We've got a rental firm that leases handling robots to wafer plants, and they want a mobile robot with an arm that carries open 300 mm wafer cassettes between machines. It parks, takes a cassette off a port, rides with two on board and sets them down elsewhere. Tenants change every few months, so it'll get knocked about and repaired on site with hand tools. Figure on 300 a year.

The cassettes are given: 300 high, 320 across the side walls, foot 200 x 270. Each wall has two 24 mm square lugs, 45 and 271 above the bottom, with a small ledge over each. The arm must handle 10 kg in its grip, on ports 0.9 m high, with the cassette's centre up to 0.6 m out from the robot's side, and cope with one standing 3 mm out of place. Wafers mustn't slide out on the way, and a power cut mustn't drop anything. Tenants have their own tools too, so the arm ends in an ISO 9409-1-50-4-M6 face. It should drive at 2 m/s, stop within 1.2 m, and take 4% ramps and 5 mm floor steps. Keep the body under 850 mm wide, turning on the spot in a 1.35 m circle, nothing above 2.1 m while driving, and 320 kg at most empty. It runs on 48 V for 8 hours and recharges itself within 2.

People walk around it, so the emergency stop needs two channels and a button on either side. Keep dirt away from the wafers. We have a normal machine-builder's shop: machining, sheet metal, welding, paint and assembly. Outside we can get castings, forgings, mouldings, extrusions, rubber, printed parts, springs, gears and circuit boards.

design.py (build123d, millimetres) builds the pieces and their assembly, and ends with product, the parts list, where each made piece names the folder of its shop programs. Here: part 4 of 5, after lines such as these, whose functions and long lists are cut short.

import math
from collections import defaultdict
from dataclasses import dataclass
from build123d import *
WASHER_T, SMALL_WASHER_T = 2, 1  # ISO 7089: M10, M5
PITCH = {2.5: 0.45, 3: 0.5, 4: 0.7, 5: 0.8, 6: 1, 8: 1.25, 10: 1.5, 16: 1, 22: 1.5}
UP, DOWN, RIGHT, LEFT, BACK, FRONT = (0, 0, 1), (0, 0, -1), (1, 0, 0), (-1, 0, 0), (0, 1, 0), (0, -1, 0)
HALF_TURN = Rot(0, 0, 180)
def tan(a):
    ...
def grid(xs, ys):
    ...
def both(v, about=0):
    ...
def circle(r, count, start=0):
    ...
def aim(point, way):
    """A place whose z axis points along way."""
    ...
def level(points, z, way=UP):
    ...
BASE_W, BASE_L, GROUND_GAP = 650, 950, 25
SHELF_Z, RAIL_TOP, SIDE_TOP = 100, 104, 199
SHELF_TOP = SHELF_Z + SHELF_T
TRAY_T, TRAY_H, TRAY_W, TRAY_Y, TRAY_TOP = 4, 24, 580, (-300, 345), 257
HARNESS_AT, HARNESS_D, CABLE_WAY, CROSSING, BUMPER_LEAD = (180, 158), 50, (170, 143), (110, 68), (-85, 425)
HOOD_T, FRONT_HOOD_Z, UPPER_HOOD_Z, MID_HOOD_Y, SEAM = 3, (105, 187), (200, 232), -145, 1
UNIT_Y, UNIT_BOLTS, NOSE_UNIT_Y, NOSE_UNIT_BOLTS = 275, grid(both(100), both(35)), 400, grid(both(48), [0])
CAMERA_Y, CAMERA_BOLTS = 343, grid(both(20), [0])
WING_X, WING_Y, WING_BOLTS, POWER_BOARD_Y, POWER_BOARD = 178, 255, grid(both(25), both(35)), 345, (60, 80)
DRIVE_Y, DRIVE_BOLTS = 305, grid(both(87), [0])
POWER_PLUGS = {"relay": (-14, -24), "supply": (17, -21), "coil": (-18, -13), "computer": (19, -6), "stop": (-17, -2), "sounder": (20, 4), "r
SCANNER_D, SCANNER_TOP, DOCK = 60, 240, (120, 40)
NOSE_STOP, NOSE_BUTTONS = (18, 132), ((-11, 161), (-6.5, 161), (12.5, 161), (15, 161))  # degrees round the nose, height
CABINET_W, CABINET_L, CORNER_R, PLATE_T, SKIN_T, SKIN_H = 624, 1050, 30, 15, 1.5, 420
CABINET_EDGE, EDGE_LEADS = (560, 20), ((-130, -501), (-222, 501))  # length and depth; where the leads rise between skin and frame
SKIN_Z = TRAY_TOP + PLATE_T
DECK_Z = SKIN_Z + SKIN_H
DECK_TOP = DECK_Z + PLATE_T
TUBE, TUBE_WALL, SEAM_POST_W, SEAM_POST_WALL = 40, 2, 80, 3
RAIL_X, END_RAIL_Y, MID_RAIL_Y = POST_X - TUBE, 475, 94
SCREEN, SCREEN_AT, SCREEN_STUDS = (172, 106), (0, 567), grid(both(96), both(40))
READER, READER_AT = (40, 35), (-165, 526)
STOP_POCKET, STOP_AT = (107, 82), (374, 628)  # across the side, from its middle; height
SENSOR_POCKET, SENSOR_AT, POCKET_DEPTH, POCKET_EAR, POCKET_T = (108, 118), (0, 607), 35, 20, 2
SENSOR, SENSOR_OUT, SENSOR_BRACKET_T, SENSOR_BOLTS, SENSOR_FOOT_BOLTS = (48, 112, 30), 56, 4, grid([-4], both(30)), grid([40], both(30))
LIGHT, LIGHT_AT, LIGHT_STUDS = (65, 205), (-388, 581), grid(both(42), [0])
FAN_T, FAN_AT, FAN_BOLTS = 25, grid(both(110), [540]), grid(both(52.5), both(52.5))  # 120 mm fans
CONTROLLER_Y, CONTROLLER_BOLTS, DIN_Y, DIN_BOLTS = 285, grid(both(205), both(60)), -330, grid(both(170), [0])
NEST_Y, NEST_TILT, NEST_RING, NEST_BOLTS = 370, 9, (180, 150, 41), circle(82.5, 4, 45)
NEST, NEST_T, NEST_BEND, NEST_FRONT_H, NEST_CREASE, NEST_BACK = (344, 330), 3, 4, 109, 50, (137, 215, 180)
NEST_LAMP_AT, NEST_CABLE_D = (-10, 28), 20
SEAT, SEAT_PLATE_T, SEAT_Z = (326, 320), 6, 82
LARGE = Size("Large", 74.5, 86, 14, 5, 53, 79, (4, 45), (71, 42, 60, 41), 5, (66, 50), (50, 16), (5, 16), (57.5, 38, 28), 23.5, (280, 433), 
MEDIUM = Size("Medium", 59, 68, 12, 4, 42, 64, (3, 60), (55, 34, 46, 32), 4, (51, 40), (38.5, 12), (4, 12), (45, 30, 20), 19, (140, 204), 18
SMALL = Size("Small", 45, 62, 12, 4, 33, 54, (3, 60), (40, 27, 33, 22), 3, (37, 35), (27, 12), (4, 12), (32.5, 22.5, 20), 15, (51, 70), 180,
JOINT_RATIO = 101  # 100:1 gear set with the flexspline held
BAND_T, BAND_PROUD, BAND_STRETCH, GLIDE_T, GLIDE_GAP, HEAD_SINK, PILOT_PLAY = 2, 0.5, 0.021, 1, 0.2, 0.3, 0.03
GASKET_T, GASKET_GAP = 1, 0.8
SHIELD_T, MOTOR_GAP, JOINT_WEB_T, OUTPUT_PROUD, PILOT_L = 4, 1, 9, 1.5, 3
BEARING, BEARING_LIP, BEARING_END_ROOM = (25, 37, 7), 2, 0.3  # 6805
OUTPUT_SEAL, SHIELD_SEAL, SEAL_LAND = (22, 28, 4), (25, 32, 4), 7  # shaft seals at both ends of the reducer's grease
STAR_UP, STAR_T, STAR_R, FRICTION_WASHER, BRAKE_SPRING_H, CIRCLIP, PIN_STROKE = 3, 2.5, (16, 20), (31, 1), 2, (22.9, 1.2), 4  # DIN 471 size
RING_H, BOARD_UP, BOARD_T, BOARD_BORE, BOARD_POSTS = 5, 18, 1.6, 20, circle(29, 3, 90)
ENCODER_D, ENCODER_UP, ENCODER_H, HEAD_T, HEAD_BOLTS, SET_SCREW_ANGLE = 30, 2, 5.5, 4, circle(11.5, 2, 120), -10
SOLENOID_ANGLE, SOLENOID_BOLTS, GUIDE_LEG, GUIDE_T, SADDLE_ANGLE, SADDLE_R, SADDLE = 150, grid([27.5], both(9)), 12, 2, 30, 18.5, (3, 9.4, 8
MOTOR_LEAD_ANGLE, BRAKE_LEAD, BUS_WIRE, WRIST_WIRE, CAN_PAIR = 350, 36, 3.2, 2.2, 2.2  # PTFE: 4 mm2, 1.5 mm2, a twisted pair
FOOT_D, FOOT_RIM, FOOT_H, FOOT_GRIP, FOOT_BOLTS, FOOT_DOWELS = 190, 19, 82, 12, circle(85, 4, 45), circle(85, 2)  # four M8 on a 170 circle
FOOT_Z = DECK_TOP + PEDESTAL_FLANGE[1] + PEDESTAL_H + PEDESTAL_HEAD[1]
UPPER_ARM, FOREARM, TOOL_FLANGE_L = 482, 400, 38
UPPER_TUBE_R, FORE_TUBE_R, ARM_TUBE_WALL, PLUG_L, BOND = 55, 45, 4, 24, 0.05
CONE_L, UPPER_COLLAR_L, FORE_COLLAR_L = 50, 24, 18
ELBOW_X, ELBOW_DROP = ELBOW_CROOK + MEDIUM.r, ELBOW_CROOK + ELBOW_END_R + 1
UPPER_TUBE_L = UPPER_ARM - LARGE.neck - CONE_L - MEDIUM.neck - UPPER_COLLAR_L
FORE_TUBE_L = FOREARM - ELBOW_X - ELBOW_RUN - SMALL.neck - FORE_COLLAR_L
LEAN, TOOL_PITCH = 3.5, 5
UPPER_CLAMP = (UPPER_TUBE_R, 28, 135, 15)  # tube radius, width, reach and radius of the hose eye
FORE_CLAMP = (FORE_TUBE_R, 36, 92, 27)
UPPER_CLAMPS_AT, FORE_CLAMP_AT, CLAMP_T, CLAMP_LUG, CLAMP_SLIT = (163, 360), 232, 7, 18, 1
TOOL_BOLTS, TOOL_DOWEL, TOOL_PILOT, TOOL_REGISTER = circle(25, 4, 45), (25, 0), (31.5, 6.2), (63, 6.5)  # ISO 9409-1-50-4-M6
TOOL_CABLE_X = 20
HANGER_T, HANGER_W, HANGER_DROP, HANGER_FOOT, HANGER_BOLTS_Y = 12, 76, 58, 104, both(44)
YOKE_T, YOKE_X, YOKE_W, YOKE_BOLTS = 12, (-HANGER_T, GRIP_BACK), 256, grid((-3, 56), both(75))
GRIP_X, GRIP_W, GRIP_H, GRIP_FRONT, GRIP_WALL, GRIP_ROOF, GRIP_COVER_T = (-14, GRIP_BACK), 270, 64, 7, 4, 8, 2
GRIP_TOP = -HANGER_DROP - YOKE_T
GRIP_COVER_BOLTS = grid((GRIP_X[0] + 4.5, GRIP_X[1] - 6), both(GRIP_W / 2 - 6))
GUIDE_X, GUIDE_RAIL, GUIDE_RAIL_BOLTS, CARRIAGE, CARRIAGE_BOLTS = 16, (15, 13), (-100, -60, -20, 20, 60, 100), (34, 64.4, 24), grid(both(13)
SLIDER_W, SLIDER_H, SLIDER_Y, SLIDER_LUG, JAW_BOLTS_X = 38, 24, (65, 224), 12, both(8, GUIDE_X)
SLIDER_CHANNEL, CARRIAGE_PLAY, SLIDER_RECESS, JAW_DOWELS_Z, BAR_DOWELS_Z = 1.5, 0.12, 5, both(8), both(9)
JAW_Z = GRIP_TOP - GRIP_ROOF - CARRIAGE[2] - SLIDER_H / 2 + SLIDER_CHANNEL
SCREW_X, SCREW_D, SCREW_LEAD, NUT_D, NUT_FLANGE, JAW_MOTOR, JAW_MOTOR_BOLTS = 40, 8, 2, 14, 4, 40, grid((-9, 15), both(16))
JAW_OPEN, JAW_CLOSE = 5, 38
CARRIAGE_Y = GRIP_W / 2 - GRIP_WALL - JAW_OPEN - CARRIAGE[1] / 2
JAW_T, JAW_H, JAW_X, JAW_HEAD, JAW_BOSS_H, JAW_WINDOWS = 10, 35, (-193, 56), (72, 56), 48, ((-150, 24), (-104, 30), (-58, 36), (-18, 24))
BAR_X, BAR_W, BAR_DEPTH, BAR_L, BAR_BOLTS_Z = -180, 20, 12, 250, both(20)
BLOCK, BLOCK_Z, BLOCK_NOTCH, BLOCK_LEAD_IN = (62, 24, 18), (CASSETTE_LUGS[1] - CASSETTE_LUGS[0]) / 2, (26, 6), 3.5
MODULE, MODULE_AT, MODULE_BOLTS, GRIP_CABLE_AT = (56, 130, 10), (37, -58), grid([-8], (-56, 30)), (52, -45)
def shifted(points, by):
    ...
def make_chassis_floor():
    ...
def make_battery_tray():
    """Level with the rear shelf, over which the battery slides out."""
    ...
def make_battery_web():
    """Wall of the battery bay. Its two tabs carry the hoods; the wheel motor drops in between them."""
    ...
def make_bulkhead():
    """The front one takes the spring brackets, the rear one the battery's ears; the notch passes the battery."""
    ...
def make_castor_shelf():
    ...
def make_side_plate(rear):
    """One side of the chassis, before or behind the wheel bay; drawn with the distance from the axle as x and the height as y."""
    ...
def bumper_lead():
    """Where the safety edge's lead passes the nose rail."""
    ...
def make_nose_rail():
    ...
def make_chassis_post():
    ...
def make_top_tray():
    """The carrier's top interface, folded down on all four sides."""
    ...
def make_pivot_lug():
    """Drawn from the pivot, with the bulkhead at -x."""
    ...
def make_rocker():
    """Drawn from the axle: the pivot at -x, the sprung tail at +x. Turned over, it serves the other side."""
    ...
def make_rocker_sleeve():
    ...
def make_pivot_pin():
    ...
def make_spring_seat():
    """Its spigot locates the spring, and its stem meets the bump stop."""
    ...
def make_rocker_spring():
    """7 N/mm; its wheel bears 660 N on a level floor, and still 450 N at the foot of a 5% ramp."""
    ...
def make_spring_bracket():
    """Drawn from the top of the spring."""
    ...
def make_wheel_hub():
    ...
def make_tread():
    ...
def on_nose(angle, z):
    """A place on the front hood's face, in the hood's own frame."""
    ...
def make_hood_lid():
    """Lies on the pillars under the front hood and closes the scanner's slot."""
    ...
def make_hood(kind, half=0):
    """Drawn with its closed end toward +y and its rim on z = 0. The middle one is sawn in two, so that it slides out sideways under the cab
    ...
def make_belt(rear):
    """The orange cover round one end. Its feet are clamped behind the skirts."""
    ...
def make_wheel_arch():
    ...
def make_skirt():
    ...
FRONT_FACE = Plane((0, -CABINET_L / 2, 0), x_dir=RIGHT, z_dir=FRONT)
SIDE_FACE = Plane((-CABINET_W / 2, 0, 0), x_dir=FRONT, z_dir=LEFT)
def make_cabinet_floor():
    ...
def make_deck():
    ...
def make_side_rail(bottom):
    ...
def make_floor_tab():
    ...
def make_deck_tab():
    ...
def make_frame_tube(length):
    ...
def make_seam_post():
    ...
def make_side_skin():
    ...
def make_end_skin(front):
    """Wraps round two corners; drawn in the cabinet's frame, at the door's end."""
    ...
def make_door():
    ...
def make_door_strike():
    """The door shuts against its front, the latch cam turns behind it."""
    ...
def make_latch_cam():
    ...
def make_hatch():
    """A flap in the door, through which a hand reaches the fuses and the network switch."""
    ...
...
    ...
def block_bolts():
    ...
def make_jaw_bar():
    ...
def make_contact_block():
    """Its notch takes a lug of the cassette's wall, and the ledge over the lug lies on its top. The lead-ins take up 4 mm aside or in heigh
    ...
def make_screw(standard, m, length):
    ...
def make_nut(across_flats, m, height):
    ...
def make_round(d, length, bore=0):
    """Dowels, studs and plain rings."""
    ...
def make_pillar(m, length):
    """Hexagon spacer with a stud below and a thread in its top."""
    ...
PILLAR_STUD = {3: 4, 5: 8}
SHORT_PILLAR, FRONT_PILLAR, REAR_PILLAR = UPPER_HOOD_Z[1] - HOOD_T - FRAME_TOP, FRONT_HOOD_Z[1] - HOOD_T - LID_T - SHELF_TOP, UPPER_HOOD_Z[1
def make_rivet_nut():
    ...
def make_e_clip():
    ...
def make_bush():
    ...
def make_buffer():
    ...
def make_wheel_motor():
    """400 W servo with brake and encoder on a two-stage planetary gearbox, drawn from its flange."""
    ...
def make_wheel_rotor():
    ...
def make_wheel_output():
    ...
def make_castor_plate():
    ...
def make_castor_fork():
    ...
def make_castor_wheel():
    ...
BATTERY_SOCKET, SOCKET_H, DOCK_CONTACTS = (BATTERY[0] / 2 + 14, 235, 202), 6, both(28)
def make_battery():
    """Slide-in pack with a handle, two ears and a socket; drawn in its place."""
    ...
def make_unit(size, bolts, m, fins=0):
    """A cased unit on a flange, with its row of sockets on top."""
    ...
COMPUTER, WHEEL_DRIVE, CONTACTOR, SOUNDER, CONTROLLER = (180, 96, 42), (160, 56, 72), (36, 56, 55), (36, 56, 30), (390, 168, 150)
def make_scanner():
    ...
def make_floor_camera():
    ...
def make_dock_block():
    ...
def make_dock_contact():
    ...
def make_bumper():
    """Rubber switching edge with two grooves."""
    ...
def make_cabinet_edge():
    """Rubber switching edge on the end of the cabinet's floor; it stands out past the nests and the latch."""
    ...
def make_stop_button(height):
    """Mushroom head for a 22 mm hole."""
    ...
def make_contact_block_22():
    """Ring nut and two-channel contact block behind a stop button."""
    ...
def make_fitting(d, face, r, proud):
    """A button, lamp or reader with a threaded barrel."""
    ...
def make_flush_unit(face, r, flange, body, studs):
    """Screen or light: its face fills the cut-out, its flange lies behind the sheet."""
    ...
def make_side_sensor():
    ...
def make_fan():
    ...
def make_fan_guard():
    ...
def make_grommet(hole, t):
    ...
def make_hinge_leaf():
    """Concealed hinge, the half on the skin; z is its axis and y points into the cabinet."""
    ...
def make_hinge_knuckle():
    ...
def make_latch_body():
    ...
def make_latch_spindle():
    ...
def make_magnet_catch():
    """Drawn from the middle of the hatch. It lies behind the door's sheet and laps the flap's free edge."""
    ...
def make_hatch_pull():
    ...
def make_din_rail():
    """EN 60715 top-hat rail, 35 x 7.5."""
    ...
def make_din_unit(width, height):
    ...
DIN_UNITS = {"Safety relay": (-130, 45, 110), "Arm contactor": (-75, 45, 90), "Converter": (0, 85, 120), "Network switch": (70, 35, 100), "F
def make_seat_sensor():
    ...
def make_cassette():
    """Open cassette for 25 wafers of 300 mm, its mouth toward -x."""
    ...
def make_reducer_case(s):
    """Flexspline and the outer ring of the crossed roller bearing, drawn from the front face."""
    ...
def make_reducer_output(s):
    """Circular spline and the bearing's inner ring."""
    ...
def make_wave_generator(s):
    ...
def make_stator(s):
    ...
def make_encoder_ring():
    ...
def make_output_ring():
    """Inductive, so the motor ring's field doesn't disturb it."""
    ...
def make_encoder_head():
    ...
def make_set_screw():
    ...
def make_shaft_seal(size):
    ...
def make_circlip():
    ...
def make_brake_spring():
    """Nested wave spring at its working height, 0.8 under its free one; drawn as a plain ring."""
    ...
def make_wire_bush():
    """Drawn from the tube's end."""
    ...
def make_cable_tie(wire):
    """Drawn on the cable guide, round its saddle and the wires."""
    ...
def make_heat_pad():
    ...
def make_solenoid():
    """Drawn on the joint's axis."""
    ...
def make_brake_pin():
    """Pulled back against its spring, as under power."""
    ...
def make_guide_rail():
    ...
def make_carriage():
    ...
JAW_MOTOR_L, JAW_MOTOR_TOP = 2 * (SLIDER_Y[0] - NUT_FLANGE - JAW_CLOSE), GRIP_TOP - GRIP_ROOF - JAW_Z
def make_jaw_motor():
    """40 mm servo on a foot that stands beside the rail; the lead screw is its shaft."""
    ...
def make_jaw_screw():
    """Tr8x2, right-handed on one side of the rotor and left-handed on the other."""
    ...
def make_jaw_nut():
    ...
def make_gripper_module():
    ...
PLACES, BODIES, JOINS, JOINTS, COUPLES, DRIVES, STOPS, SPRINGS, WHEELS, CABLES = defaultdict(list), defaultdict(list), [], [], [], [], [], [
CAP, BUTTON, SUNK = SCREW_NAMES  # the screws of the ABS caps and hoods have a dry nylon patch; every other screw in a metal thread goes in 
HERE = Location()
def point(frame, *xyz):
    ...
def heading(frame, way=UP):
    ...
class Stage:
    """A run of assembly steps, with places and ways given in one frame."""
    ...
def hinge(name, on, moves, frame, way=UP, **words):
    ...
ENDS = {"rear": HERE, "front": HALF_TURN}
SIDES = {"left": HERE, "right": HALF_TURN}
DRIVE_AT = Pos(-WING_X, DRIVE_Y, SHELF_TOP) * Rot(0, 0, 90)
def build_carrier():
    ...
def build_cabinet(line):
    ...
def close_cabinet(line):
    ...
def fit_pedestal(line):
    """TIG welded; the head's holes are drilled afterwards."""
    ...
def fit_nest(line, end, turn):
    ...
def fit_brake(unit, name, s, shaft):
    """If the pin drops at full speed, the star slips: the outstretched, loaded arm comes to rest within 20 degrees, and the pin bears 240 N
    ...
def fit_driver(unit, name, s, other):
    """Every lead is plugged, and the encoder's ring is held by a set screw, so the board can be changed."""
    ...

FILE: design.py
def build_joint(name, s, housing_at, socket_at, own, other):
    """A joint module. The housing is part of the link own; the output, set to the socket that it will enter, of the link other."""
    unit, rotor, kind = Stage(f"{name} joint", own, housing_at), f"{name} rotor", s.name
    out = housing_at.inverse() * socket_at
    nose_z, front, rear, _, groove, _ = shaft_stations(s)
    deep = s.front + s.web + 20
    housing = unit.put(f"{kind} housing")
    stator = unit.put(f"{kind} stator", Pos(0, 0, s.shield + SHIELD_T + MOTOR_GAP), DOWN, deep, join=("glue", housing))

    def bearing(z):
        unit.step(rings := [unit.place("Bearing outer ring", Pos(0, 0, z)), unit.place("Bearing inner ring", Pos(0, 0, z), rotor)], DOWN, deep)
        return rings

    rear_rings = bearing(rear)
    spindle = Stage(f"{name} rotor shaft", rotor, housing_at)
    shaft = spindle.put(f"{kind} rotor shaft")
    magnets = spindle.put(f"{kind} magnet ring", Pos(0, 0, front + 1), UP, 60, join=("glue", shaft))
    unit.add(spindle, DOWN, deep + 20)
    front_rings = bearing(front - BEARING[2])
    shield = unit.put(f"{kind} shield", Pos(0, 0, s.shield), DOWN, deep)
    unit.put("Shield seal", Pos(0, 0, s.shield - SHIELD_SEAL[2]), DOWN, deep, join=("press", shield))
    gears = [unit.place(f"{kind} flexspline", Pos(0, 0, -s.front)), unit.place(f"{kind} circular spline", out * Pos(0, 0, s.band), other), unit.place(f"{kind} wave generator", Pos(0, 0, nose_z), rotor)]
    unit.step(gears, DOWN, deep)
    JOINS.extend([rings[1], shaft, "press"] for rings in (rear_rings, front_rings))
    JOINS.extend([a, b, "glue"] for a, b in ((rear_rings[0], housing), (front_rings[0], shield), (gears[2], shaft)))  # retaining compound
    unit.screws(CAP, s.bolt, s.case_bolts[1], case_bolts(s, s.bolt + 0.5 - s.front))
    output = Stage(f"{name} output", other, socket_at)
    flange = output.put(f"{kind} output flange")
    output.put("Output seal", Pos(0, 0, seal_floor(s)), travel=30, join=("press", flange))
    tube = output.put(f"{kind} wire tube", travel=30, join=("glue", flange))
    output.each("Wire bush", [aim((0, 0, 2), DOWN), Pos(0, 0, s.out + tube_end(s))], 20, join=("press", tube))
    unit.add(output, DOWN, deep + 40)
    unit.screws(CAP, s.bolt, s.out_bolts[1], [out * at for at in output_bolts(s, s.bolt + 0.5)], other)
    fit_brake(unit, name, s, shaft)
    unit.put("Motor encoder ring", Pos(0, 0, groove + CIRCLIP[1]), body=rotor, join=("glue", shaft))
    fit_driver(unit, name, s, other)
    unit.put(f"{kind} cap gasket", seam_plane(s, (GASKET_GAP - GASKET_T) / 2).location, travel=60)
    unit.put(f"{kind} cap", travel=80)
    unit.screws(CAP, 3, 12, cap_seats(s))
    upstream = name in ("base", "shoulder")
    reach = {"elbow": both(165, 90 - LEAN)}.get(name, both(360))
    hinge(name, *((other, own) if upstream else (own, other)), housing_at * Pos(0, 0, 10 - s.front), range=list(reach))
    hinge(rotor, own, rotor, housing_at * Pos(0, 0, rear))
    COUPLES.append({"follows": rotor, "drive": name, "ratio": -JOINT_RATIO if upstream else JOINT_RATIO, "between": [gears[2], gears[0 if upstream else 1]], "unit": True})
    DRIVES.append({"joint": name, "by": [stator, magnets], "rated": s.torque[0], "peak": s.torque[1], "speed": s.speed, "brake": True})
    return unit


def couple(line, s, socket, body):
    line.screws(SUNK, *s.coupling, [socket * at for at in coupling_screws(s, s.r - BAND_T - HEAD_SINK)], body)
    line.put(f"{s.name} band", socket, body=body, in_place="opened")


def glide(line, s, socket, body, side):
    line.put(f"{s.name} glide ring", socket * Pos(0, 0, s.skirt), heading(socket, side), 30, body)


def bond_tube(line, piece, r, length, at, first, body):
    tube = line.put(piece, at, heading(at), 60, body, ("glue", first))
    line.screws(SUNK, 4, 12, [at * place for place in plug_screws(r - HEAD_SINK, PLUG_L / 2)], body)
    return tube, [at * place for place in plug_screws(r - HEAD_SINK, length - PLUG_L / 2)]


def fit_clamp(line, piece, clamp, at, tube, body):
    line.put(piece, at, heading(at), 320, body, ("clamp", tube))
    line.screws(CAP, 4, 20, [at * clamp_screw(clamp)], body)
    line.each("Nut M4", [at * clamp_screw(clamp, -1)], 15, body)


def arm_frames():
    """Each joint's housing and the socket that takes its output."""
    k1 = Pos(0, 0, FOOT_Z + FOOT_H)
    h1 = k1 * Pos(0, 0, LARGE.out) * Rot(0, 0, 90)
    k2 = h1 * neck_place(LARGE)
    h2 = k2 * Pos(0, 0, LARGE.out) * Rot(0, 0, -LEAN)
    h3 = h2 * Pos(UPPER_ARM, 0, 0) * HALF_TURN
    k3 = h3 * Pos(0, 0, -MEDIUM.out) * Rot(0, 0, 90 + LEAN)
    h4 = k3 * Pos(FOREARM, 0, -ELBOW_DROP) * Rot(0, 180, 0)
    k4 = h4 * Pos(0, 0, -SMALL.out) * Rot(0, 0, 90 + TOOL_PITCH)
    h5 = k4 * neck_place(SMALL).inverse()
    k5 = h5 * Pos(0, 0, -SMALL.out) * Rot(0, 0, 90)
    h6 = k5 * neck_place(SMALL).inverse()
    return (h1, h2, h3, h4, h5, h6), (k1, k2, k3, k4, k5, h6 * Pos(0, 0, -SMALL.out))


HOUSING_AT, SOCKET_AT = arm_frames()
TOOL_FACE = SOCKET_AT[5] * Pos(0, 0, -TOOL_FLANGE_L)
GRIPPER_AT = TOOL_FACE * Plane((0, 0, 0), x_dir=UP, z_dir=RIGHT).location
LINKS = ("chassis", "shoulder link", "upper arm", "forearm", "wrist link 1", "wrist link 2", "tool")

def build_arm(line):
    (h1, h2, h3, h4, h5, h6), (k1, k2, k3, k4, k5, k6) = HOUSING_AT, SOCKET_AT
    _, shoulder, upper, fore, wrist_1, wrist_2, tool = LINKS
    line.put("Arm foot", k1)
    line.screws(CAP, 8, 25, level(FOOT_BOLTS, FOOT_Z + FOOT_GRIP))
    for name, h, k, own, other in (("base", h1, k1, shoulder, "chassis"), ("shoulder", h2, k2, upper, shoulder)):
        glide(line, LARGE, k, other, UP)
        line.add(build_joint(name, LARGE, h, k, own, other), heading(k), 100)
        couple(line, LARGE, k, other)
    n2, n3, n4 = h2 * neck_place(LARGE), h3 * neck_place(MEDIUM), h4 * neck_place(SMALL)
    cone = line.put("Upper arm cone", n2, heading(n2), 60, upper)
    couple(line, LARGE, n2, upper)
    upper_tube, far_screws = bond_tube(line, "Upper arm tube", UPPER_TUBE_R, UPPER_TUBE_L, n2 * Pos(0, 0, CONE_L), cone, upper)
    for x in UPPER_CLAMPS_AT:
        fit_clamp(line, "Upper hose clamp", UPPER_CLAMP, h2 * Plane((x, 0, 0), x_dir=BACK, z_dir=RIGHT).location, upper_tube, upper)
    line.put("Upper arm collar", n3, heading(n2), 60, upper, ("glue", upper_tube))
    line.screws(SUNK, 4, 12, far_screws, upper)
    line.add(build_joint("elbow", MEDIUM, h3, k3, upper, fore), heading(n2), 100)
    couple(line, MEDIUM, n3, upper)
    glide(line, MEDIUM, k3, fore, DOWN)
    elbow = line.put("Elbow", k3, heading(k3, DOWN), 60, fore)
    couple(line, MEDIUM, k3, fore)
    fore_tube, far_screws = bond_tube(line, "Forearm tube", FORE_TUBE_R, FORE_TUBE_L, k3 * ELBOW_END.location, elbow, fore)
    fit_clamp(line, "Forearm hose clamp", FORE_CLAMP, k3 * Plane((FORE_CLAMP_AT, 0, -ELBOW_DROP), x_dir=DOWN, z_dir=RIGHT).location, fore_tube, fore)
    line.put("Forearm collar", n4, heading(n4, DOWN), 60, fore, ("glue", fore_tube))
    line.screws(SUNK, 4, 12, far_screws, fore)
    for name, h, k, own, other in (("wrist 1", h4, k4, fore, wrist_1), ("wrist 2", h5, k5, wrist_1, wrist_2), ("wrist 3", h6, k6, wrist_2, tool)):
        line.add(build_joint(name, SMALL, h, k, own, other), heading(h, LEFT), 60)
        couple(line, SMALL, h * neck_place(SMALL), own)
        glide(line, SMALL, k, other, DOWN)
    line.put("Tool flange", k6, heading(k6, DOWN), 60, tool)
    couple(line, SMALL, k6, tool)


def build_gripper(line):
    hand, roof = Stage("gripper", "tool", GRIPPER_AT), GRIP_TOP - GRIP_ROOF
    jaws = {"far jaw": Pos(0, 0, JAW_Z), "near jaw": Pos(0, 0, JAW_Z) * Rot(180, 0, 0)}
    housing = hand.put("Gripper housing", Pos(0, 0, GRIP_TOP))
    carriages = [hand.place("Carriage", Pos(GUIDE_X, y, roof), jaw) for jaw, y in zip(jaws, (CARRIAGE_Y, -CARRIAGE_Y))]
    hand.step([hand.place("Guide rail", Pos(GUIDE_X, 0, roof)), *carriages], DOWN, 80)
    hand.screws(CAP, 4, 10, level(grid([GUIDE_X], GUIDE_RAIL_BOLTS), GRIP_TOP - 4.5))
    drive = Stage("jaw drive", "tool", GRIPPER_AT)
    motor, screw = drive.place("Jaw motor", Pos(SCREW_X, 0, JAW_Z)), drive.place("Jaw screw", aim((SCREW_X, 0, JAW_Z), BACK), "jaw screw")
    nuts = [drive.place("Jaw nut", at * aim((SCREW_X, SLIDER_Y[0], 0), BACK), jaw) for jaw, at in jaws.items()]
    drive.step([motor, screw, *nuts])
    sliders = [drive.put("Slider", at, heading(at, BACK), 40, jaw, ("glue", nut)) for (jaw, at), nut in zip(jaws.items(), nuts)]
    hand.add(drive, DOWN, 80)
    hand.screws(CAP, 4, 10, level(shifted(JAW_MOTOR_BOLTS, (SCREW_X, 0)), GRIP_TOP - 4.5))
    for jaw, y in zip(jaws, (CARRIAGE_Y, -CARRIAGE_Y)):
        hand.screws(CAP, 4, 20, level(shifted(CARRIAGE_BOLTS, (GUIDE_X, y)), JAW_Z - SLIDER_H / 2 + SLIDER_CHANNEL + SLIDER_RECESS, DOWN), jaw)
    hand.put("Gripper cover", Pos(0, 0, GRIP_TOP - GRIP_H), DOWN, 30)
    hand.screws(BUTTON, 3, 8, level(GRIP_COVER_BOLTS, GRIP_TOP - GRIP_H - GRIP_COVER_T, DOWN))
    bracket = Stage("gripper bracket", "tool", GRIPPER_AT)
    bracket.put("Yoke", Pos(0, 0, GRIP_TOP))
    flange_face = GRIPPER_AT.inverse() * TOOL_FACE
    hanger = bracket.put("Hanger", flange_face, LEFT, 30)
    bracket.each("Tool dowel", [flange_face * aim((*TOOL_DOWEL, TOOL_PILOT[1]), DOWN)], 30, join=("press", hanger), side=DOWN)
    bracket.screws(BUTTON, 6, 25, [flange_face * at for at in hanger_bolts()])
    hand.add(bracket, UP, 30)
    hand.screws(CAP, 5, 14, level(YOKE_BOLTS, -HANGER_DROP - 5.5))
    hand.put("Cable sleeve", Pos(*GRIP_CABLE_AT, roof), travel=30, join=("press", housing))
    hand.put("Gripper module", Pos(*MODULE_AT, -HANGER_DROP), RIGHT, 110)
    hand.screws(CAP, 3, 12, level(shifted(MODULE_BOLTS, MODULE_AT), MODULE[2] - 4 - HANGER_DROP))
    for (jaw, at), carriage, nut, slider, way in zip(jaws.items(), carriages, nuts, sliders, (1, -1)):
        wall = at * Plane((GUIDE_X, GRIP_W / 2, 0), x_dir=RIGHT, z_dir=BACK).location
        hand.put("Jaw wiper", wall, heading(wall), 110, join=("glue", housing))
        face = at * Plane((0, SLIDER_Y[1], 0), x_dir=RIGHT, z_dir=BACK).location
        hand.each("Jaw dowel", [face * place for place in level(grid([GUIDE_X], JAW_DOWELS_Z), -6)], 20, jaw, ("press", slider))
        finger = Stage(f"{jaw} finger", jaw, GRIPPER_AT * face)
        bar = finger.put("Jaw bar", Pos(BAR_X, 0, 0))
        finger.each("Jaw dowel", level(grid([BAR_X], BAR_DOWELS_Z), -6), 20, join=("press", bar))
        finger.put("Jaw arm", travel=30)
        finger.screws(CAP, 5, 16, level(grid([BAR_X], BAR_BOLTS_Z), JAW_T - 5))
        for z in both(BLOCK_Z):
            finger.put("Contact pad", Pos(BAR_X, z, -BAR_DEPTH), DOWN, 30)
            finger.screws(CAP, 4, 16, level(shifted(block_bolts(), (BAR_X, z)), -4))
        hand.add(finger, heading(face), 60)
        hand.screws(CAP, 6, 16, [face * place for place in level(grid(JAW_BOLTS_X, [0]), JAW_T - 6)], jaw)
        JOINTS.append({"name": jaw, "type": "slide", "on": "tool", "moves": jaw, "at": point(GRIPPER_AT, GUIDE_X, way * CARRIAGE_Y, roof - 7), "axis": heading(GRIPPER_AT, (0, -way, 0)), "range": [-JAW_OPEN, JAW_CLOSE]})
        STOPS.extend([{"joint": jaw, "at": -JAW_OPEN, "between": [carriage, housing]}, {"joint": jaw, "at": JAW_CLOSE, "between": [nut, motor]}])
    hinge("jaw screw", "tool", "jaw screw", GRIPPER_AT * Pos(SCREW_X, 0, JAW_Z), BACK)
    COUPLES.extend([{"follows": "jaw screw", "drive": "far jaw", "ratio": 360 / SCREW_LEAD, "between": [screw, nuts[0]], "unit": True},
                    {"follows": "near jaw", "drive": "jaw screw", "ratio": SCREW_LEAD / 360, "between": [nuts[1], screw], "unit": True}])
    DRIVES.append({"joint": "far jaw", "by": [motor, screw], "rated": 150, "peak": 200, "speed": 50})  # 0.3 N m on two Tr8x2 threads, which lock themselves
    line.add(hand, heading(TOOL_FACE, DOWN), 200)
    line.screws(CAP, 6, 12, [TOOL_FACE * at for at in level(TOOL_BOLTS, 6 - HANGER_T, DOWN)], "tool")


def build_robot():
    line = build_carrier()
    build_cabinet(line)
    fit_pedestal(line)
    close_cabinet(line)
    loads = [fit_nest(line, end, turn) for end, turn in (("front", HERE), ("rear", HALF_TURN))]
    build_arm(line)
    build_gripper(line)
    for load in loads:
        load()
    return line.steps


def taught(*angles):
    return dict(zip(("base", "shoulder", "elbow", "wrist 1", "wrist 2", "wrist 3"), angles))


def copies(name, piece):
    return [place * piece for place in PLACES[name]]


def made(name, material, finish, **words):
    return {name: {"folder": name.lower().replace(" ", "_"), "material": material, "finish": finish, **words}}


def bought(name, sold_as, finish, grams, threads=(), material="steel", **words):
    return {name: {"bought": sold_as, "finish": finish, "material": material, "grams": grams, **({"threads": list(threads)} if threads else {}), **words}}


def threads(places, m, depth, male=False):
    return [{"male": male, "d": m, "pitch": PITCH[m], "from": point(at, 0, 0, 0), "to": point(at, 0, 0, -depth)} for at in places]


def pillar_threads(m, length):
    return threads([HERE], m, PILLAR_STUD[m], True) + threads([Pos(0, 0, length)], m, 2.4 * m)


# ---------------------------------------------------------------- Cables
# Fixed runs are tied to the nearest member every 100 mm; ties and spare length aren't drawn
# The arm bus is two loose PTFE wires and a twisted pair. They twist in the wire tubes, between lined ends, and are tied down before they reach a plug
POWER, FEED, SIGNAL, FINE = 8, 6, 4, 2.5  # diameters: 2 x 6 mm2 or 3 x 1.5 mm2 with a pair, 2 x 2.5 mm2, multicore, thin leads
PLUG_PITCH = {BUS_WIRE: 7.2, WRIST_WIRE: 5}  # XT60, XT30
JOINT_SIZES = (LARGE, LARGE, MEDIUM, SMALL, SMALL, SMALL)


def cable(d, *way):
    """Straight runs joined by bends of three diameters. Each item is a point, a new (x, y), a new height, or the body that carries it from there on."""
    corners, body, through = [], "chassis", []
    for item in way:
        if isinstance(item, str):
            body = item
        elif isinstance(item, (int, float)):
            corners.append((Vector(corners[-1][0].X, corners[-1][0].Y, item), body))
        else:
            corners.append((Vector(*item, corners[-1][0].Z) if len(item) == 2 else Vector(*item), body))
    runs = [(b[0] - a[0]).normalized() for a, b in zip(corners, corners[1:])]
    for (here, body), before, after in zip(corners, [runs[0], *runs], [*runs, runs[-1]]):
        leg = 3.02 * d * tan(before.get_angle(after) / 2)
        for at, along in ((here - before * leg, before), (here + after * leg, after)):
            if not through or (at - Vector(through[-1][1])).length > 1:
                through.append([body, [round(v, 2) for v in at], [round(v, 4) for v in along]])
    CABLES.append({"d": d, "finish": "black rubber", "through": through})


def onto(terminal):
    return terminal[:2], terminal


def within(frame, *items):
    return [item if isinstance(item, str) else point(frame, *item) for item in items]


def socket_row(size, y, z, way=1):
    return lambda x: (x, way * (y + 10 - size[1] / 2), z + size[2] + SOCKET_H)


def on_rail(unit, dx, dy):
    return (DIN_UNITS[unit][0] + dx, DIN_Y + dy, SKIN_Z + DIN_UNITS[unit][2])


def harness(dx, dy):
    return (HARNESS_AT[0] + dx, HARNESS_AT[1] + dy)


def lay_carrier_cables():
    drive, computer = lambda u: point(DRIVE_AT, *socket_row(WHEEL_DRIVE, 0, 0)(u)), socket_row(COMPUTER, UNIT_Y, SHELF_TOP, -1)
    contactor, sounder = socket_row(CONTACTOR, WING_Y, SHELF_TOP), socket_row(SOUNDER, WING_Y, SHELF_TOP, -1)
    battery = lambda dy, dz=0: (BATTERY_SOCKET[0], BATTERY_SOCKET[1] + dy, BATTERY_SOCKET[2] + dz)
    board = {name: (WING_X + x, POWER_BOARD_Y + y, SHELF_TOP + BOARD_UP + BOARD_T) for name, (x, y) in POWER_PLUGS.items()}
    (lane, mid), (across, under), high, low, top = CABLE_WAY, CROSSING, UPPER_HOOD_Z[1] - 15, FRONT_HOOD_Z[1] - 13, SKIN_Z + 200
    inner, outer, hood = lane - 20, lane + 14, HALF_TURN * Pos(0, 0, FRONT_HOOD_Z[0])
    forward = lambda dx, z: [z, (inner + dx, POWER_BOARD_Y - 40), (inner + dx, -245)]  # from the power board along the left lane
    button = lambda at, depth=20: within(hood * on_nose(*at), (0, 0, -depth), (0, 0, -depth - 12))
    cable(POWER, battery(2), *onto(contactor(WING_X - 10)))
    cable(POWER, contactor(WING_X + 10), high - 22, (200, across + 22), under + 8, (-202, across + 22), high + 4, *onto(drive(56)))
    cable(POWER, battery(17), (inner - 2, battery(17)[1]), (inner - 2, 310), *onto((24, NOSE_UNIT_Y + 30, SHELF_TOP + DOCK[1])))
    for side, way, drop, socket in zip(SIDES, (1, -1), ((-190, across + 10), (-lane, across - 14)), (14, -34)):
        for d, dx, dy, x in ((POWER, 0, 0, lane), (SIGNAL, 12, -12, lane - 14)):
            y = drop[1] + dy
            cable(d, drive(socket + dy), high + dy, (drop[0] + dx + 2 * (way < 0) * (d < POWER), y), under, *[(x, y)] * (way > 0), f"{side} rocker", (way * x, 40))
    cable(SIGNAL, board["coil"], high - 32, *onto(contactor(WING_X)))
    cable(SIGNAL, board["computer"], *forward(0, mid + 15), (120, -275, low), (68, -275), *onto(computer(68)))
    cable(SIGNAL, board["sounder"], *forward(5, mid + 15), (120, -300, low + 4), (-WING_X, -300), *onto(sounder(-WING_X)))
    cable(SIGNAL, board["stop"], *forward(5, mid + 10), *button(NOSE_STOP, HOOD_T + 40)[::-1])
    cable(FINE, board["reset"], *forward(0, mid + 10), (122, -390, mid + 18), *button(NOSE_BUTTONS[2])[::-1])
    cable(FINE, battery(-20, -8), (lane - 8, battery(-20)[1]), (lane - 8, 170), (lane - 8, 100, mid + 15), (lane - 8, -245), (156, -390, mid + 18), *button(NOSE_BUTTONS[3])[::-1])
    for at, x in zip(NOSE_BUTTONS, (-56, -44)):
        cable(FINE, *button(at), (1.6 * x, -395, low), (x, -340), *onto(computer(x)))
    for (end, turn), z, way in zip(ENDS.items(), (mid + 13, mid + 5), ([], [(inner, -340), (inner, POWER_BOARD_Y - 40)])):
        lead = within(turn * Pos(0, 0, GROUND_GAP), bumper_lead().position, (*BUMPER_LEAD, bumper_lead().position.Z))
        cable(FINE, *lead, z, *way, *onto(board[f"{end} edge"]))
    cable(SIGNAL, drive(-60), high - 17, (-142, 55), (-156, -30, mid + 8), (-156, -245), (-120, -275, low), (-68, -275), *onto(computer(-68)))
    cable(SIGNAL, computer(-12), low, (-12, 38 - NOSE_UNIT_Y))
    cable(SIGNAL, computer(0), low, *onto((0, -CAMERA_Y, SHELF_Z)))
    # up the harness into the cabinet
    cable(POWER, battery(-12), (harness(-5, 0)[0], battery(-12)[1]), harness(-5, 0), top, *onto(on_rail("Fuse holder", 10, 15)))
    cable(FEED, board["supply"], high - 8, harness(10, 6), top + 12, *onto(on_rail("Converter", 30, 15)))
    cable(SIGNAL, board["relay"], high - 2, harness(3, 15), top + 24, (-60, 10), *onto(on_rail("Safety relay", 12, 15)))
    cable(SIGNAL, drive(36), high + 7, (-208, across), under + 13, (lane, across), (lane, across + 36, under + 70), (*harness(-10, -12), high), top + 30, (-70, 0), *onto(on_rail("Safety relay", 0, 15)))
    cable(SIGNAL, (12, 38 - NOSE_UNIT_Y, low), (12, -340), (outer - 4, -310), (outer - 4, -250, mid + 12), harness(0, -15), top + 36, (-50, 0), *onto(on_rail("Safety relay", 12, 0)))
    cable(SIGNAL, computer(28), low - 4, (28, -290), (130, -290), (outer + 4, -250, mid + 12), harness(10, -12), top + 42, *onto(on_rail("Network switch", 0, 18)))


def lay_cabinet_cables():
    controller, top, high = socket_row(CONTROLLER, CONTROLLER_Y, SKIN_Z), SKIN_Z + 200, DECK_Z - 90
    for d, z, a, b in ((POWER, 160, ("Fuse holder", 10, -15), ("Arm contactor", 10, -15)), (SIGNAL, 145, ("Fuse holder", -8, 0), ("Converter", 30, 0)), (SIGNAL, 140, ("Converter", 10, -8), ("Network switch", -8, -8)),
                       (SIGNAL, 145, ("Converter", -30, 0), ("Safety relay", 0, 0)), (SIGNAL, 130, ("Safety relay", 12, -15), ("Arm contactor", -12, -15))):
        cable(d, on_rail(*a), SKIN_Z + z, *onto(on_rail(*b)))
    cable(POWER, on_rail("Arm contactor", 0, 15), top, *onto(controller(-75)))
    cable(SIGNAL, on_rail("Safety relay", -12, 15), top, *onto(controller(-142)))
    cable(SIGNAL, on_rail("Network switch", 10, 8), top - 12, *onto(controller(80)))
    for (x, y), way, socket in zip(EDGE_LEADS, ([SKIN_Z + 148], [SKIN_Z + 63, (EDGE_LEADS[1][0], -290), SKIN_Z + 168]), ((0, -15), (-12, 5))):
        cable(FINE, (x, math.copysign(CABINET_L / 2, y), SKIN_Z - PLATE_T / 2), (x, y), *way, *onto(on_rail("Safety relay", *socket)))
    cable(SIGNAL, "door", *within(FRONT_FACE.location * Pos(*SCREEN_AT), (-60, -30, -28), (-60, -30, -90), (-190, -30, -90)), "chassis", (-190, -385, top - 25), (70, -385), *onto(on_rail("Network switch", 0, -20)))
    cable(FINE, "door", *within(FRONT_FACE.location, (*READER_AT, -20), (*READER_AT, -45), (-75, SCREEN_AT[1], -45), (-75, SCREEN_AT[1], -28)))
    for turn, way, rear in ((HERE, 1, False), (HALF_TURN, -1, True)):
        near, far, nest = turn * SIDE_FACE.location, turn * HALF_TURN * SIDE_FACE.location, turn * Pos(0, -NEST_Y, DECK_TOP + NEST_RING[2])
        fan = (FAN_AT[rear][0] - 52 * way, CABINET_L / 2 - SKIN_T - FAN_T, FAN_AT[rear][1] - 35)
        cable(SIGNAL, *within(near * Pos(*STOP_AT), (0, 0, -SKIN_T - POCKET_DEPTH - POCKET_T - 40), (0, 0, -125)), *[(187, -250)] * rear, *onto(on_rail("Safety relay", -12, -10 - 5 * way)))
        cable(SIGNAL, *within(near * Pos(*SENSOR_AT), (-4, 0, SENSOR_OUT - SENSOR[2]), (-4, 0, -8), (0, 0, -32), (0, 0, -150)), (-162 * way, -200), *onto(on_rail("Network switch", -10 * way, 11 * way)))
        cable(SIGNAL, *within(far * Pos(*LIGHT_AT), (0, 0, -14), (0, 0, -140)), *onto(controller(150 * way)))
        cable(FINE, fan, *onto(controller(-110 * way)))
        seat = within(nest * SEAT_PLANE.location, (0, 0, -SEAT_PLATE_T - 30), (0, 0, -SEAT_PLATE_T - 40)) + within(nest, (-4, -3, 10))
        lamp = within(nest, (NEST_LAMP_AT[0], NEST[1] / 2 - 20, NEST_LAMP_AT[1]), (NEST_LAMP_AT[0], 60, NEST_LAMP_AT[1]), (2, 4, 18))
        for lead, step in ((seat, 0), (lamp, 8)):
            cable(FINE, *lead, high - step, *[(45, -200), (45, 200)] * (not rear), *onto(controller((30 + step) * way)))


def over_board(s):
    """Height of the leads that cross the board, above those on the saddle."""
    return board_top(s) + GUIDE_LEG + GUIDE_T + SADDLE[2] + 5


def lay_joint_leads(s, at, own):
    """The motor's, the brake's and the absolute encoder's leads, each to its plug."""
    driver, board = s.driver, board_top(s)
    for offset, pin in zip(circle(0.6 * driver.phase, 3, 60), (1, -1, 0)):
        (x, y), gap, plug = shifted([offset], motor_lead(s))[0], shifted([offset], (driver.flat + 4, -11))[0], shifted([(pin * driver.pins, 0)], driver.plugs["motor"])[0]
        cable(driver.phase, own, *within(at, (x, y, s.web - JOINT_WEB_T - MOTOR_GAP), (x, y, s.web + 4.5), (*gap, s.web + 13), (*gap, over_board(s)), (*plug, over_board(s)), (*plug, board)))
    notch = driver.r - 2
    start = [(notch, 0, s.web + 11)] if notch == BRAKE_LEAD else [(BRAKE_LEAD + 2, 0, s.web + 6), (notch, 0, s.web + 6)]
    cable(1.5, own, *within(at * Rot(0, 0, SOLENOID_ANGLE), *start, (notch, 0, board + 13)), *within(at, (*driver.plugs["brake"], board + 13), (*driver.plugs["brake"], board)))
    plug, z = Vector(driver.plugs["encoder"]), board + GUIDE_LEG - HEAD_T / 2
    cable(1, own, *within(at, plug.normalized() * (ENCODER_D / 2) + (0, 0, z), plug + (0, 0, z), plug + (0, 0, board)))


def aside(wire, core):
    """The two supply wires (1, -1) lie on either side of the CAN pair (0)."""
    return core * (wire + CAN_PAIR) / 2


def bus_pin(s, plug, wire, core):
    x, y = s.driver.plugs[plug if core else ("neck CAN" if plug == "neck" else "tube CAN")]
    return x, y + core * PLUG_PITCH[wire] / 2


def by_tube(k, wire, core):
    """One core of the bus, from a joint's board over the saddle and through the wire tube to the output."""
    s, at, (own, other) = JOINT_SIZES[k], HOUSING_AT[k], (LINKS[k + 1], LINKS[k]) if k < 2 else (LINKS[k], LINKS[k + 1])
    pin, y = bus_pin(s, "wrists" if s is MEDIUM else "tube", wire, core), aside(wire, core)
    saddle, z = at * Rot(0, 0, SADDLE_ANGLE), board_top(s) + GUIDE_LEG + GUIDE_T + SADDLE[2] + (wire if core else CAN_PAIR) / 2 + 0.1
    turn = [(SADDLE_R + 6.5, 0, z)] * (core == 0)
    return [own, *within(at, (*pin, board_top(s)), (*pin, z)), *within(saddle, *turn, (0, y, z), (0, y, s.shield + 10)), other, *within(saddle, (0, y, s.shield), (0, y, 12 - s.out))]


def by_neck(k, wire, core):
    """One core of the bus, from a joint's board past its flat into the neck."""
    s = JOINT_SIZES[k]
    pin, gap = bus_pin(s, "neck", wire, core), (s.driver.flat + 4, aside(wire, core))
    return within(HOUSING_AT[k], (*pin, board_top(s)), (*pin, over_board(s)), (*gap, over_board(s)), (*gap, s.web + 2))


def backward(way):
    """The same way from its other end."""
    parts = [k for k, item in enumerate(way) if isinstance(item, str)]
    return [item for a, b in reversed(list(zip(parts, [*parts[1:], len(way)]))) for item in (way[a], *way[b - 1 : a : -1])]


def lay_arm_cables():
    for k, (s, at) in enumerate(zip(JOINT_SIZES, HOUSING_AT)):
        lay_joint_leads(s, at, LINKS[k + 1] if k < 2 else LINKS[k])
    for core in (1, -1, 0):
        thick, thin = (BUS_WIRE, WRIST_WIRE) if core else (CAN_PAIR, CAN_PAIR)
        u, v = aside(BUS_WIRE, core), aside(WRIST_WIRE, core)
        base, outlet = backward(by_tube(0, BUS_WIRE, core)), TOOL_CABLE_X - TOOL_FLANGE_L + (-0.6 if core else 1.3)
        cable(thick, socket_row(CONTROLLER, CONTROLLER_Y, SKIN_Z)(u), DECK_Z - 130, (u - 45, 200), (u - 45, base[1][1]), base[1][:2], *base)
        cable(thick, LINKS[1], *by_neck(0, BUS_WIRE, core), *backward(by_tube(1, BUS_WIRE, core)))
        cable(thick, LINKS[2], *by_neck(1, BUS_WIRE, core), *by_neck(2, BUS_WIRE, core)[::-1])
        cable(thin, *by_tube(2, WRIST_WIRE, core), *within(SOCKET_AT[2], (0, v, -25), (35, v, -ELBOW_DROP)), *by_neck(3, WRIST_WIRE, core)[::-1])
        for k in (3, 4):
            cable(thin, *by_tube(k, WRIST_WIRE, core), *by_neck(k + 1, WRIST_WIRE, core)[::-1])
        cable(thin, *by_tube(5, WRIST_WIRE, core), *within(SOCKET_AT[5], (0, v / 2, outlet), (MODULE[2] - HANGER_DROP, v / 2, outlet)))
    z = GRIP_TOP - GRIP_ROOF - 11
    cable(FINE, "tool", *within(GRIPPER_AT, (*GRIP_CABLE_AT, -HANGER_DROP), (*GRIP_CABLE_AT, z), (SCREW_X, -JAW_MOTOR_L / 2, z)))


def lay_cables():
    lay_carrier_cables()
    lay_cabinet_cables()
    lay_arm_cables()


STEEL, SHEET, ALUMINIUM, SHEET_ALUMINIUM, CASTING, ACETAL = "mild steel S235", "steel DC01", "aluminium 6061-T6", "aluminium 5052-H32", "aluminium A356", "acetal (POM)"
BLACK, CHARCOAL, ORANGE, SILVER, SATIN = "#1c1c1d paint", "#343436 paint", "#f5821f paint", "#c9cacc paint", "aluminium"

if __name__ == "__main__":
    order = build_robot()
    lay_cables()
    assembly = Compound(children=[
        *copies("Chassis floor", make_chassis_floor()),  # Chassis floor
        *copies("Bulkhead", make_bulkhead()),  # Bulkhead
        *copies("Pivot lug", make_pivot_lug()),  # Pivot lug
        *copies("Battery web", make_battery_web()),  # Battery web
        *copies("Castor shelf", make_castor_shelf()),  # Castor shelf
        *copies("Chassis post", make_chassis_post()),  # Chassis post
        *copies("Rear side plate", make_side_plate(rear=True)),  # Rear side plate
        *copies("Nose rail", make_nose_rail()),  # Nose rail
        *copies("Front side plate", make_side_plate(rear=False)),  # Front side plate
        *copies("Rivet nut", make_rivet_nut()),  # Rivet nut
        *copies("Castor plate", make_castor_plate()),  # Castor plate
        *copies("Castor fork", make_castor_fork()),  # Castor fork
        *copies("Castor wheel", make_castor_wheel()),  # Castor wheel
        *copies("Rubber buffer", make_buffer()),  # Rubber buffer
        *copies("Rocker", make_rocker()),  # Rocker
        *copies("Rocker sleeve", make_rocker_sleeve()),  # Rocker sleeve
        *copies("Spring seat", make_spring_seat()),  # Spring seat
        *copies("Pivot bush", make_bush()),  # Pivot bush
        *copies("Wheel gear motor", make_wheel_motor()),  # Wheel gear motor
        *copies("Wheel motor rotor", make_wheel_rotor()),  # Wheel motor rotor
        *copies("Wheel gearbox output", make_wheel_output()),  # Wheel gearbox output
        *copies("Pivot pin", make_pivot_pin()),  # Pivot pin
        *copies("Pin clip", make_e_clip()),  # Pin clip
        *copies("Rocker spring", make_rocker_spring()),  # Rocker spring
        *copies("Spring bracket", make_spring_bracket()),  # Spring bracket
        *copies("Wheel hub", make_wheel_hub()),  # Wheel hub
        *copies("Tread", make_tread()),  # Tread
        *copies("Short hood pillar", make_pillar(5, SHORT_PILLAR)),  # Short hood pillar
        *copies("Battery tray", make_battery_tray()),  # Battery tray
        *copies("Battery", make_battery()),  # Battery
        *copies("Floor camera", make_floor_camera()),  # Floor camera
        *copies("Navigation computer", make_unit(COMPUTER, UNIT_BOLTS, 5, 12)),  # Navigation computer
        *copies("Laser scanner", make_scanner()),  # Laser scanner
        *copies("Sounder", make_unit(SOUNDER, WING_BOLTS[::3], 4)),  # Sounder
        *copies("Wheel drive", make_unit(WHEEL_DRIVE, DRIVE_BOLTS, 5, 12)),  # Wheel drive
        *copies("Main contactor", make_unit(CONTACTOR, WING_BOLTS[::3], 4)),  # Main contactor
        *copies("Charging block", make_dock_block()),  # Charging block
        *copies("Charging contact", make_dock_contact()),  # Charging contact
        *copies("Board pillar", make_pillar(3, BOARD_UP)),  # Board pillar
        *copies("Power board", make_power_board()),  # Power board
        *copies("Front hood pillar", make_pillar(5, FRONT_PILLAR)),  # Front hood pillar
        *copies("Hood lid", make_hood_lid()),  # Hood lid
        *copies("Washer M5", make_round(10, SMALL_WASHER_T, 5.3)),  # Washer M5
        *copies("Rear hood pillar", make_pillar(5, REAR_PILLAR)),  # Rear hood pillar
        *copies("Front hood", make_hood("front")),  # Front hood
        *copies("Carrier stop button", make_stop_button(14)),  # Carrier stop button
        *copies("Contact block", make_contact_block_22()),  # Contact block
        *copies("Push button", make_fitting(16, (19, 19), 9, 2)),  # Push button
        *copies("Panel nut M16", make_nut(19, 16, 4)),  # Panel nut M16
        *copies("Left middle hood", make_hood("middle", -1)),  # Left middle hood
        *copies("Right middle hood", make_hood("middle", 1)),  # Right middle hood
        *copies("Rear hood", make_hood("rear")),  # Rear hood
        *copies("Rear belt", make_belt(rear=True)),  # Rear belt
        *copies("Bumper edge", make_bumper()),  # Bumper edge
        *copies("Cabinet edge", make_cabinet_edge()),  # Cabinet edge
        *copies("Front belt", make_belt(rear=False)),  # Front belt
        *copies("Wheel arch", make_wheel_arch()),  # Wheel arch
        *copies("Skirt", make_skirt()),  # Skirt
        *copies("Top tray", make_top_tray()),  # Top tray
        *copies("Cabinet floor", make_cabinet_floor()),  # Cabinet floor
        *copies("Washer M10", make_round(20, WASHER_T, 10.5)),  # Washer M10
        *copies("Frame dowel", make_round(6, 16)),  # Frame dowel
        *copies("Harness sleeve", make_round(HARNESS_D + 1.2, TRAY_T + PLATE_T, HARNESS_D - 5)),  # Harness sleeve
        *copies("Arm controller", make_unit(CONTROLLER, CONTROLLER_BOLTS, 5, 20)),  # Arm controller
        *copies("DIN rail", make_din_rail()),  # DIN rail
        *copies("Safety relay", make_din_unit(*DIN_UNITS["Safety relay"][1:])),  # Safety relay
        *copies("Arm contactor", make_din_unit(*DIN_UNITS["Arm contactor"][1:])),  # Arm contactor
        *copies("Converter", make_din_unit(*DIN_UNITS["Converter"][1:])),  # Converter
        *copies("Network switch", make_din_unit(*DIN_UNITS["Network switch"][1:])),  # Network switch
        *copies("Fuse holder", make_din_unit(*DIN_UNITS["Fuse holder"][1:])),  # Fuse holder
        *copies("Bottom rail", make_side_rail(bottom=True)),  # Bottom rail
        *copies("Cross rail", make_frame_tube(2 * RAIL_X - TUBE)),  # Cross rail
        *copies("Frame post", make_frame_tube(SKIN_H - 2 * TUBE)),  # Frame post
        *copies("Top rail", make_side_rail(bottom=False)),  # Top rail
        *copies("Seam post", make_seam_post()),  # Seam post
        *copies("Floor tab", make_floor_tab()),  # Floor tab
        *copies("Deck tab", make_deck_tab()),  # Deck tab
        *copies("Deck", make_deck()),  # Deck
        *copies("Pedestal flange", make_pedestal_flange()),  # Pedestal flange
        *copies("Pedestal tube", make_pedestal_tube()),  # Pedestal tube
        *copies("Pedestal panel", make_pedestal_panel()),  # Pedestal panel
        *copies("Pedestal duct", make_pedestal_duct()),  # Pedestal duct
        *copies("Pedestal head", make_pedestal_head()),  # Pedestal head
        *copies("Foot dowel", make_round(6, 16)),  # Foot dowel
        *copies("Front skin", make_end_skin(front=True)),  # Front skin
        *copies("Door strike", make_door_strike()),  # Door strike
        *copies("Hinge leaf", make_hinge_leaf()),  # Hinge leaf
        *copies("Hinge knuckle", make_hinge_knuckle()),  # Hinge knuckle
        *copies("Door", make_door()),  # Door
        *copies("Clinch stud", make_round(4, 10)),  # Clinch stud
        *copies("Touch screen", make_flush_unit(SCREEN, 2, (208, 112), (170, 100, 28), SCREEN_STUDS)),  # Touch screen
        *copies("Nut M4", make_nut(7, 4, 3.2)),  # Nut M4
        *copies("Hatch", make_hatch()),  # Hatch
        *copies("Hatch field", make_hatch_field()),  # Hatch field
        *copies("Magnetic catch", make_magnet_catch()),  # Magnetic catch
        *copies("Hatch pull", make_hatch_pull()),  # Hatch pull
        *copies("Card reader", make_fitting(22, READER, 3, 5)),  # Card reader
        *copies("Panel nut M22", make_nut(27, 22, 5)),  # Panel nut M22
        *copies("Latch body", make_latch_body()),  # Latch body
        *copies("Latch spindle", make_latch_spindle()),  # Latch spindle
        *copies("Latch cam", make_latch_cam()),  # Latch cam
        *copies("Stop pocket", make_pocket(STOP_POCKET, sensor=False)),  # Stop pocket
        *copies("Signal light", make_flush_unit(LIGHT, 6, (100, 212), (50, 190, 14), LIGHT_STUDS)),  # Signal light
        *copies("Cabinet stop button", make_stop_button(32)),  # Cabinet stop button
        *copies("Rear skin", make_end_skin(front=False)),  # Rear skin
        *copies("Fan", make_fan()),  # Fan
        *copies("Fan guard", make_fan_guard()),  # Fan guard
        *copies("Side skin", make_side_skin()),  # Side skin
        *copies("Sensor pocket", make_pocket(SENSOR_POCKET, sensor=True)),  # Sensor pocket
        *copies("Grommet", make_grommet(12, POCKET_T)),  # Grommet
        *copies("Sensor bracket", make_sensor_bracket()),  # Sensor bracket

        *copies("Side sensor", make_side_sensor()),  # Side sensor
        *copies("Nest ring", make_nest_ring()),  # Nest ring
        *copies("Nest tray", make_nest_tray()),  # Nest tray
        *copies("Nest grommet", make_grommet(NEST_CABLE_D, NEST_T)),  # Nest grommet
        *copies("Nest wedge", make_nest_wedge()),  # Nest wedge
        *copies("Nest lamp", make_fitting(16, (28, 28), 5, 6)),  # Nest lamp
        *copies("Seat plate", make_seat_plate()),  # Seat plate
        *copies("Nest guide", make_nest_guide()),  # Nest guide
        *copies("Back stop", make_back_stop()),  # Back stop
        *copies("Nest rail", make_nest_rail()),  # Nest rail
        *copies("Seat sensor", make_seat_sensor()),  # Seat sensor
        *copies("Arm foot", make_foot()),  # Arm foot
        *copies("Large glide ring", make_glide_ring(LARGE)),  # Large glide ring
        *copies("Large housing", make_housing(LARGE)),  # Large housing
        *copies("Large stator", make_stator(LARGE)),  # Large stator
        *copies("Bearing outer ring", make_round(BEARING[1], BEARING[2], 29.4)),  # Bearing outer ring
        *copies("Bearing inner ring", make_round(28.8, BEARING[2], BEARING[0])),  # Bearing inner ring
        *copies("Large rotor shaft", make_rotor_shaft(LARGE)),  # Large rotor shaft
        *copies("Large magnet ring", make_round(2 * LARGE.stator[1] - 1.2, LARGE.stator[2] - 5, 2 * LARGE.hub_r)),  # Large magnet ring
        *copies("Large shield", make_shield(LARGE)),  # Large shield
        *copies("Shield seal", make_shaft_seal(SHIELD_SEAL)),  # Shield seal
        *copies("Large flexspline", make_reducer_case(LARGE)),  # Large flexspline
        *copies("Large circular spline", make_reducer_output(LARGE)),  # Large circular spline
        *copies("Large wave generator", make_wave_generator(LARGE)),  # Large wave generator
        *copies("Large output flange", make_output_flange(LARGE)),  # Large output flange
        *copies("Large wire tube", make_wire_tube(LARGE)),  # Large wire tube
        *copies("Output seal", make_shaft_seal(OUTPUT_SEAL)),  # Output seal
        *copies("Wire bush", make_wire_bush()),  # Wire bush
        *copies("Friction washer", make_friction_washer()),  # Friction washer
        *copies("Brake star", make_brake_star()),  # Brake star
        *copies("Large brake spring", make_brake_spring()),  # Large brake spring
        *copies("Medium brake spring", make_brake_spring()),  # Medium brake spring
        *copies("Small brake spring", make_brake_spring()),  # Small brake spring
        *copies("Circlip", make_circlip()),  # Circlip
        *copies("Motor encoder ring", make_encoder_ring()),  # Motor encoder ring
        *copies("Brake solenoid", make_solenoid()),  # Brake solenoid
        *copies("Brake pin", make_brake_pin()),  # Brake pin
        *copies("Heat bridge", make_heat_bridge()),  # Heat bridge
        *copies("Heat pad", make_heat_pad()),  # Heat pad
        *copies("Large servo board", make_servo_board(MEDIUM)),  # Large servo board
        *copies("Servo board", make_servo_board(SMALL)),  # Servo board
        *copies("Output encoder ring", make_output_ring()),  # Output encoder ring
        *copies("Set screw", make_set_screw()),  # Set screw
        *copies("Encoder head", make_encoder_head()),  # Encoder head
        *copies("Cable guide", make_cable_guide()),  # Cable guide
        *copies("Bus tie", make_cable_tie(BUS_WIRE)),  # Bus tie
        *copies("Wrist bus tie", make_cable_tie(WRIST_WIRE)),  # Wrist bus tie
        *copies("Large cap gasket", make_gasket(LARGE)),  # Large cap gasket
        *copies("Large cap", make_cap(LARGE)),  # Large cap
        *copies("Large band", make_band(LARGE)),  # Large band
        *copies("Upper arm cone", make_collar(LARGE, UPPER_TUBE_R, CONE_L)),  # Upper arm cone
        *copies("Upper arm tube", make_arm_tube(UPPER_TUBE_R, UPPER_TUBE_L)),  # Upper arm tube
        *copies("Upper hose clamp", make_hose_clamp(UPPER_CLAMP)),  # Upper hose clamp
        *copies("Upper arm collar", make_collar(MEDIUM, UPPER_TUBE_R, UPPER_COLLAR_L)),  # Upper arm collar
        *copies("Medium housing", make_housing(MEDIUM)),  # Medium housing
        *copies("Medium stator", make_stator(MEDIUM)),  # Medium stator
        *copies("Medium rotor shaft", make_rotor_shaft(MEDIUM)),  # Medium rotor shaft
        *copies("Medium magnet ring", make_round(2 * MEDIUM.stator[1] - 1.2, MEDIUM.stator[2] - 5, 2 * MEDIUM.hub_r)),  # Medium magnet ring
        *copies("Medium shield", make_shield(MEDIUM)),  # Medium shield
        *copies("Medium flexspline", make_reducer_case(MEDIUM)),  # Medium flexspline
        *copies("Medium circular spline", make_reducer_output(MEDIUM)),  # Medium circular spline
        *copies("Medium wave generator", make_wave_generator(MEDIUM)),  # Medium wave generator
        *copies("Medium output flange", make_output_flange(MEDIUM)),  # Medium output flange
        *copies("Medium wire tube", make_wire_tube(MEDIUM)),  # Medium wire tube
        *copies("Medium cap gasket", make_gasket(MEDIUM)),  # Medium cap gasket
        *copies("Medium cap", make_cap(MEDIUM)),  # Medium cap
        *copies("Medium band", make_band(MEDIUM)),  # Medium band
        *copies("Medium glide ring", make_glide_ring(MEDIUM)),  # Medium glide ring
        *copies("Elbow", make_elbow()),  # Elbow
        *copies("Forearm tube", make_arm_tube(FORE_TUBE_R, FORE_TUBE_L)),  # Forearm tube
        *copies("Forearm hose clamp", make_hose_clamp(FORE_CLAMP)),  # Forearm hose clamp
        *copies("Forearm collar", make_collar(SMALL, FORE_TUBE_R, FORE_COLLAR_L)),  # Forearm collar
        *copies("Small housing", make_housing(SMALL)),  # Small housing
        *copies("Small stator", make_stator(SMALL)),  # Small stator
        *copies("Small rotor shaft", make_rotor_shaft(SMALL)),  # Small rotor shaft
        *copies("Small magnet ring", make_round(2 * SMALL.stator[1] - 1.2, SMALL.stator[2] - 5, 2 * SMALL.hub_r)),  # Small magnet ring
        *copies("Small shield", make_shield(SMALL)),  # Small shield
        *copies("Small flexspline", make_reducer_case(SMALL)),  # Small flexspline
        *copies("Small circular spline", make_reducer_output(SMALL)),  # Small circular spline
        *copies("Small wave generator", make_wave_generator(SMALL)),  # Small wave generator
        *copies("Small output flange", make_output_flange(SMALL)),  # Small output flange
        *copies("Small wire tube", make_wire_tube(SMALL)),  # Small wire tube
        *copies("Small cap gasket", make_gasket(SMALL)),  # Small cap gasket
        *copies("Small cap", make_cap(SMALL)),  # Small cap
        *copies("Small band", make_band(SMALL)),  # Small band
        *copies("Small glide ring", make_glide_ring(SMALL)),  # Small glide ring
        *copies("Tool flange", make_tool_flange()),  # Tool flange
        *copies("Gripper housing", make_gripper_housing()),  # Gripper housing
        *copies("Carriage", make_carriage()),  # Carriage
        *copies("Guide rail", make_guide_rail()),  # Guide rail
        *copies("Jaw motor", make_jaw_motor()),  # Jaw motor
        *copies("Jaw screw", make_jaw_screw()),  # Jaw screw
        *copies("Jaw nut", make_jaw_nut()),  # Jaw nut
        *copies("Slider", make_slider()),  # Slider
        *copies("Jaw wiper", make_jaw_wiper()),  # Jaw wiper
        *copies("Gripper cover", make_gripper_cover()),  # Gripper cover
        *copies("Yoke", make_yoke()),  # Yoke
        *copies("Hanger", make_hanger()),  # Hanger
        *copies("Tool dowel", make_round(6, 12)),  # Tool dowel
        *copies("Cable sleeve", make_round(8.3, GRIP_ROOF + YOKE_T, 4)),  # Cable sleeve
        *copies("Gripper module", make_gripper_module()),  # Gripper module
        *copies("Jaw dowel", make_round(4, 12)),  # Jaw dowel
        *copies("Jaw arm", make_jaw_arm()),  # Jaw arm
        *copies("Jaw bar", make_jaw_bar()),  # Jaw bar
        *copies("Contact pad", make_contact_block()),  # Contact pad
        *copies("Cassette", make_cassette()),  # Cassette
        *copies("Button screw M3x8", make_screw(BUTTON, 3, 8)),  # Button screw M3x8
        *copies("Button screw M4x6", make_screw(BUTTON, 4, 6)),  # Button screw M4x6
        *copies("Button screw M4x10", make_screw(BUTTON, 4, 10)),  # Button screw M4x10
        *copies("Button screw M5x10", make_screw(BUTTON, 5, 10)),  # Button screw M5x10
        *copies("Button screw M5x12", make_screw(BUTTON, 5, 12)),  # Button screw M5x12
        *copies("Button screw M5x16", make_screw(BUTTON, 5, 16)),  # Button screw M5x16
        *copies("Button screw M6x25", make_screw(BUTTON, 6, 25)),  # Button screw M6x25
        *copies("Cap screw M2.5x5", make_screw(CAP, 2.5, 5)),  # Cap screw M2.5x5
        *copies("Cap screw M2.5x6", make_screw(CAP, 2.5, 6)),  # Cap screw M2.5x6
        *copies("Cap screw M3x6", make_screw(CAP, 3, 6)),  # Cap screw M3x6
        *copies("Cap screw M3x8", make_screw(CAP, 3, 8)),  # Cap screw M3x8
        *copies("Cap screw M3x12", make_screw(CAP, 3, 12)),  # Cap screw M3x12
        *copies("Cap screw M3x20", make_screw(CAP, 3, 20)),  # Cap screw M3x20
        *copies("Cap screw M3x25", make_screw(CAP, 3, 25)),  # Cap screw M3x25
        *copies("Cap screw M3x35", make_screw(CAP, 3, 35)),  # Cap screw M3x35
        *copies("Cap screw M4x10", make_screw(CAP, 4, 10)),  # Cap screw M4x10
        *copies("Cap screw M4x12", make_screw(CAP, 4, 12)),  # Cap screw M4x12
        *copies("Cap screw M4x16", make_screw(CAP, 4, 16)),  # Cap screw M4x16
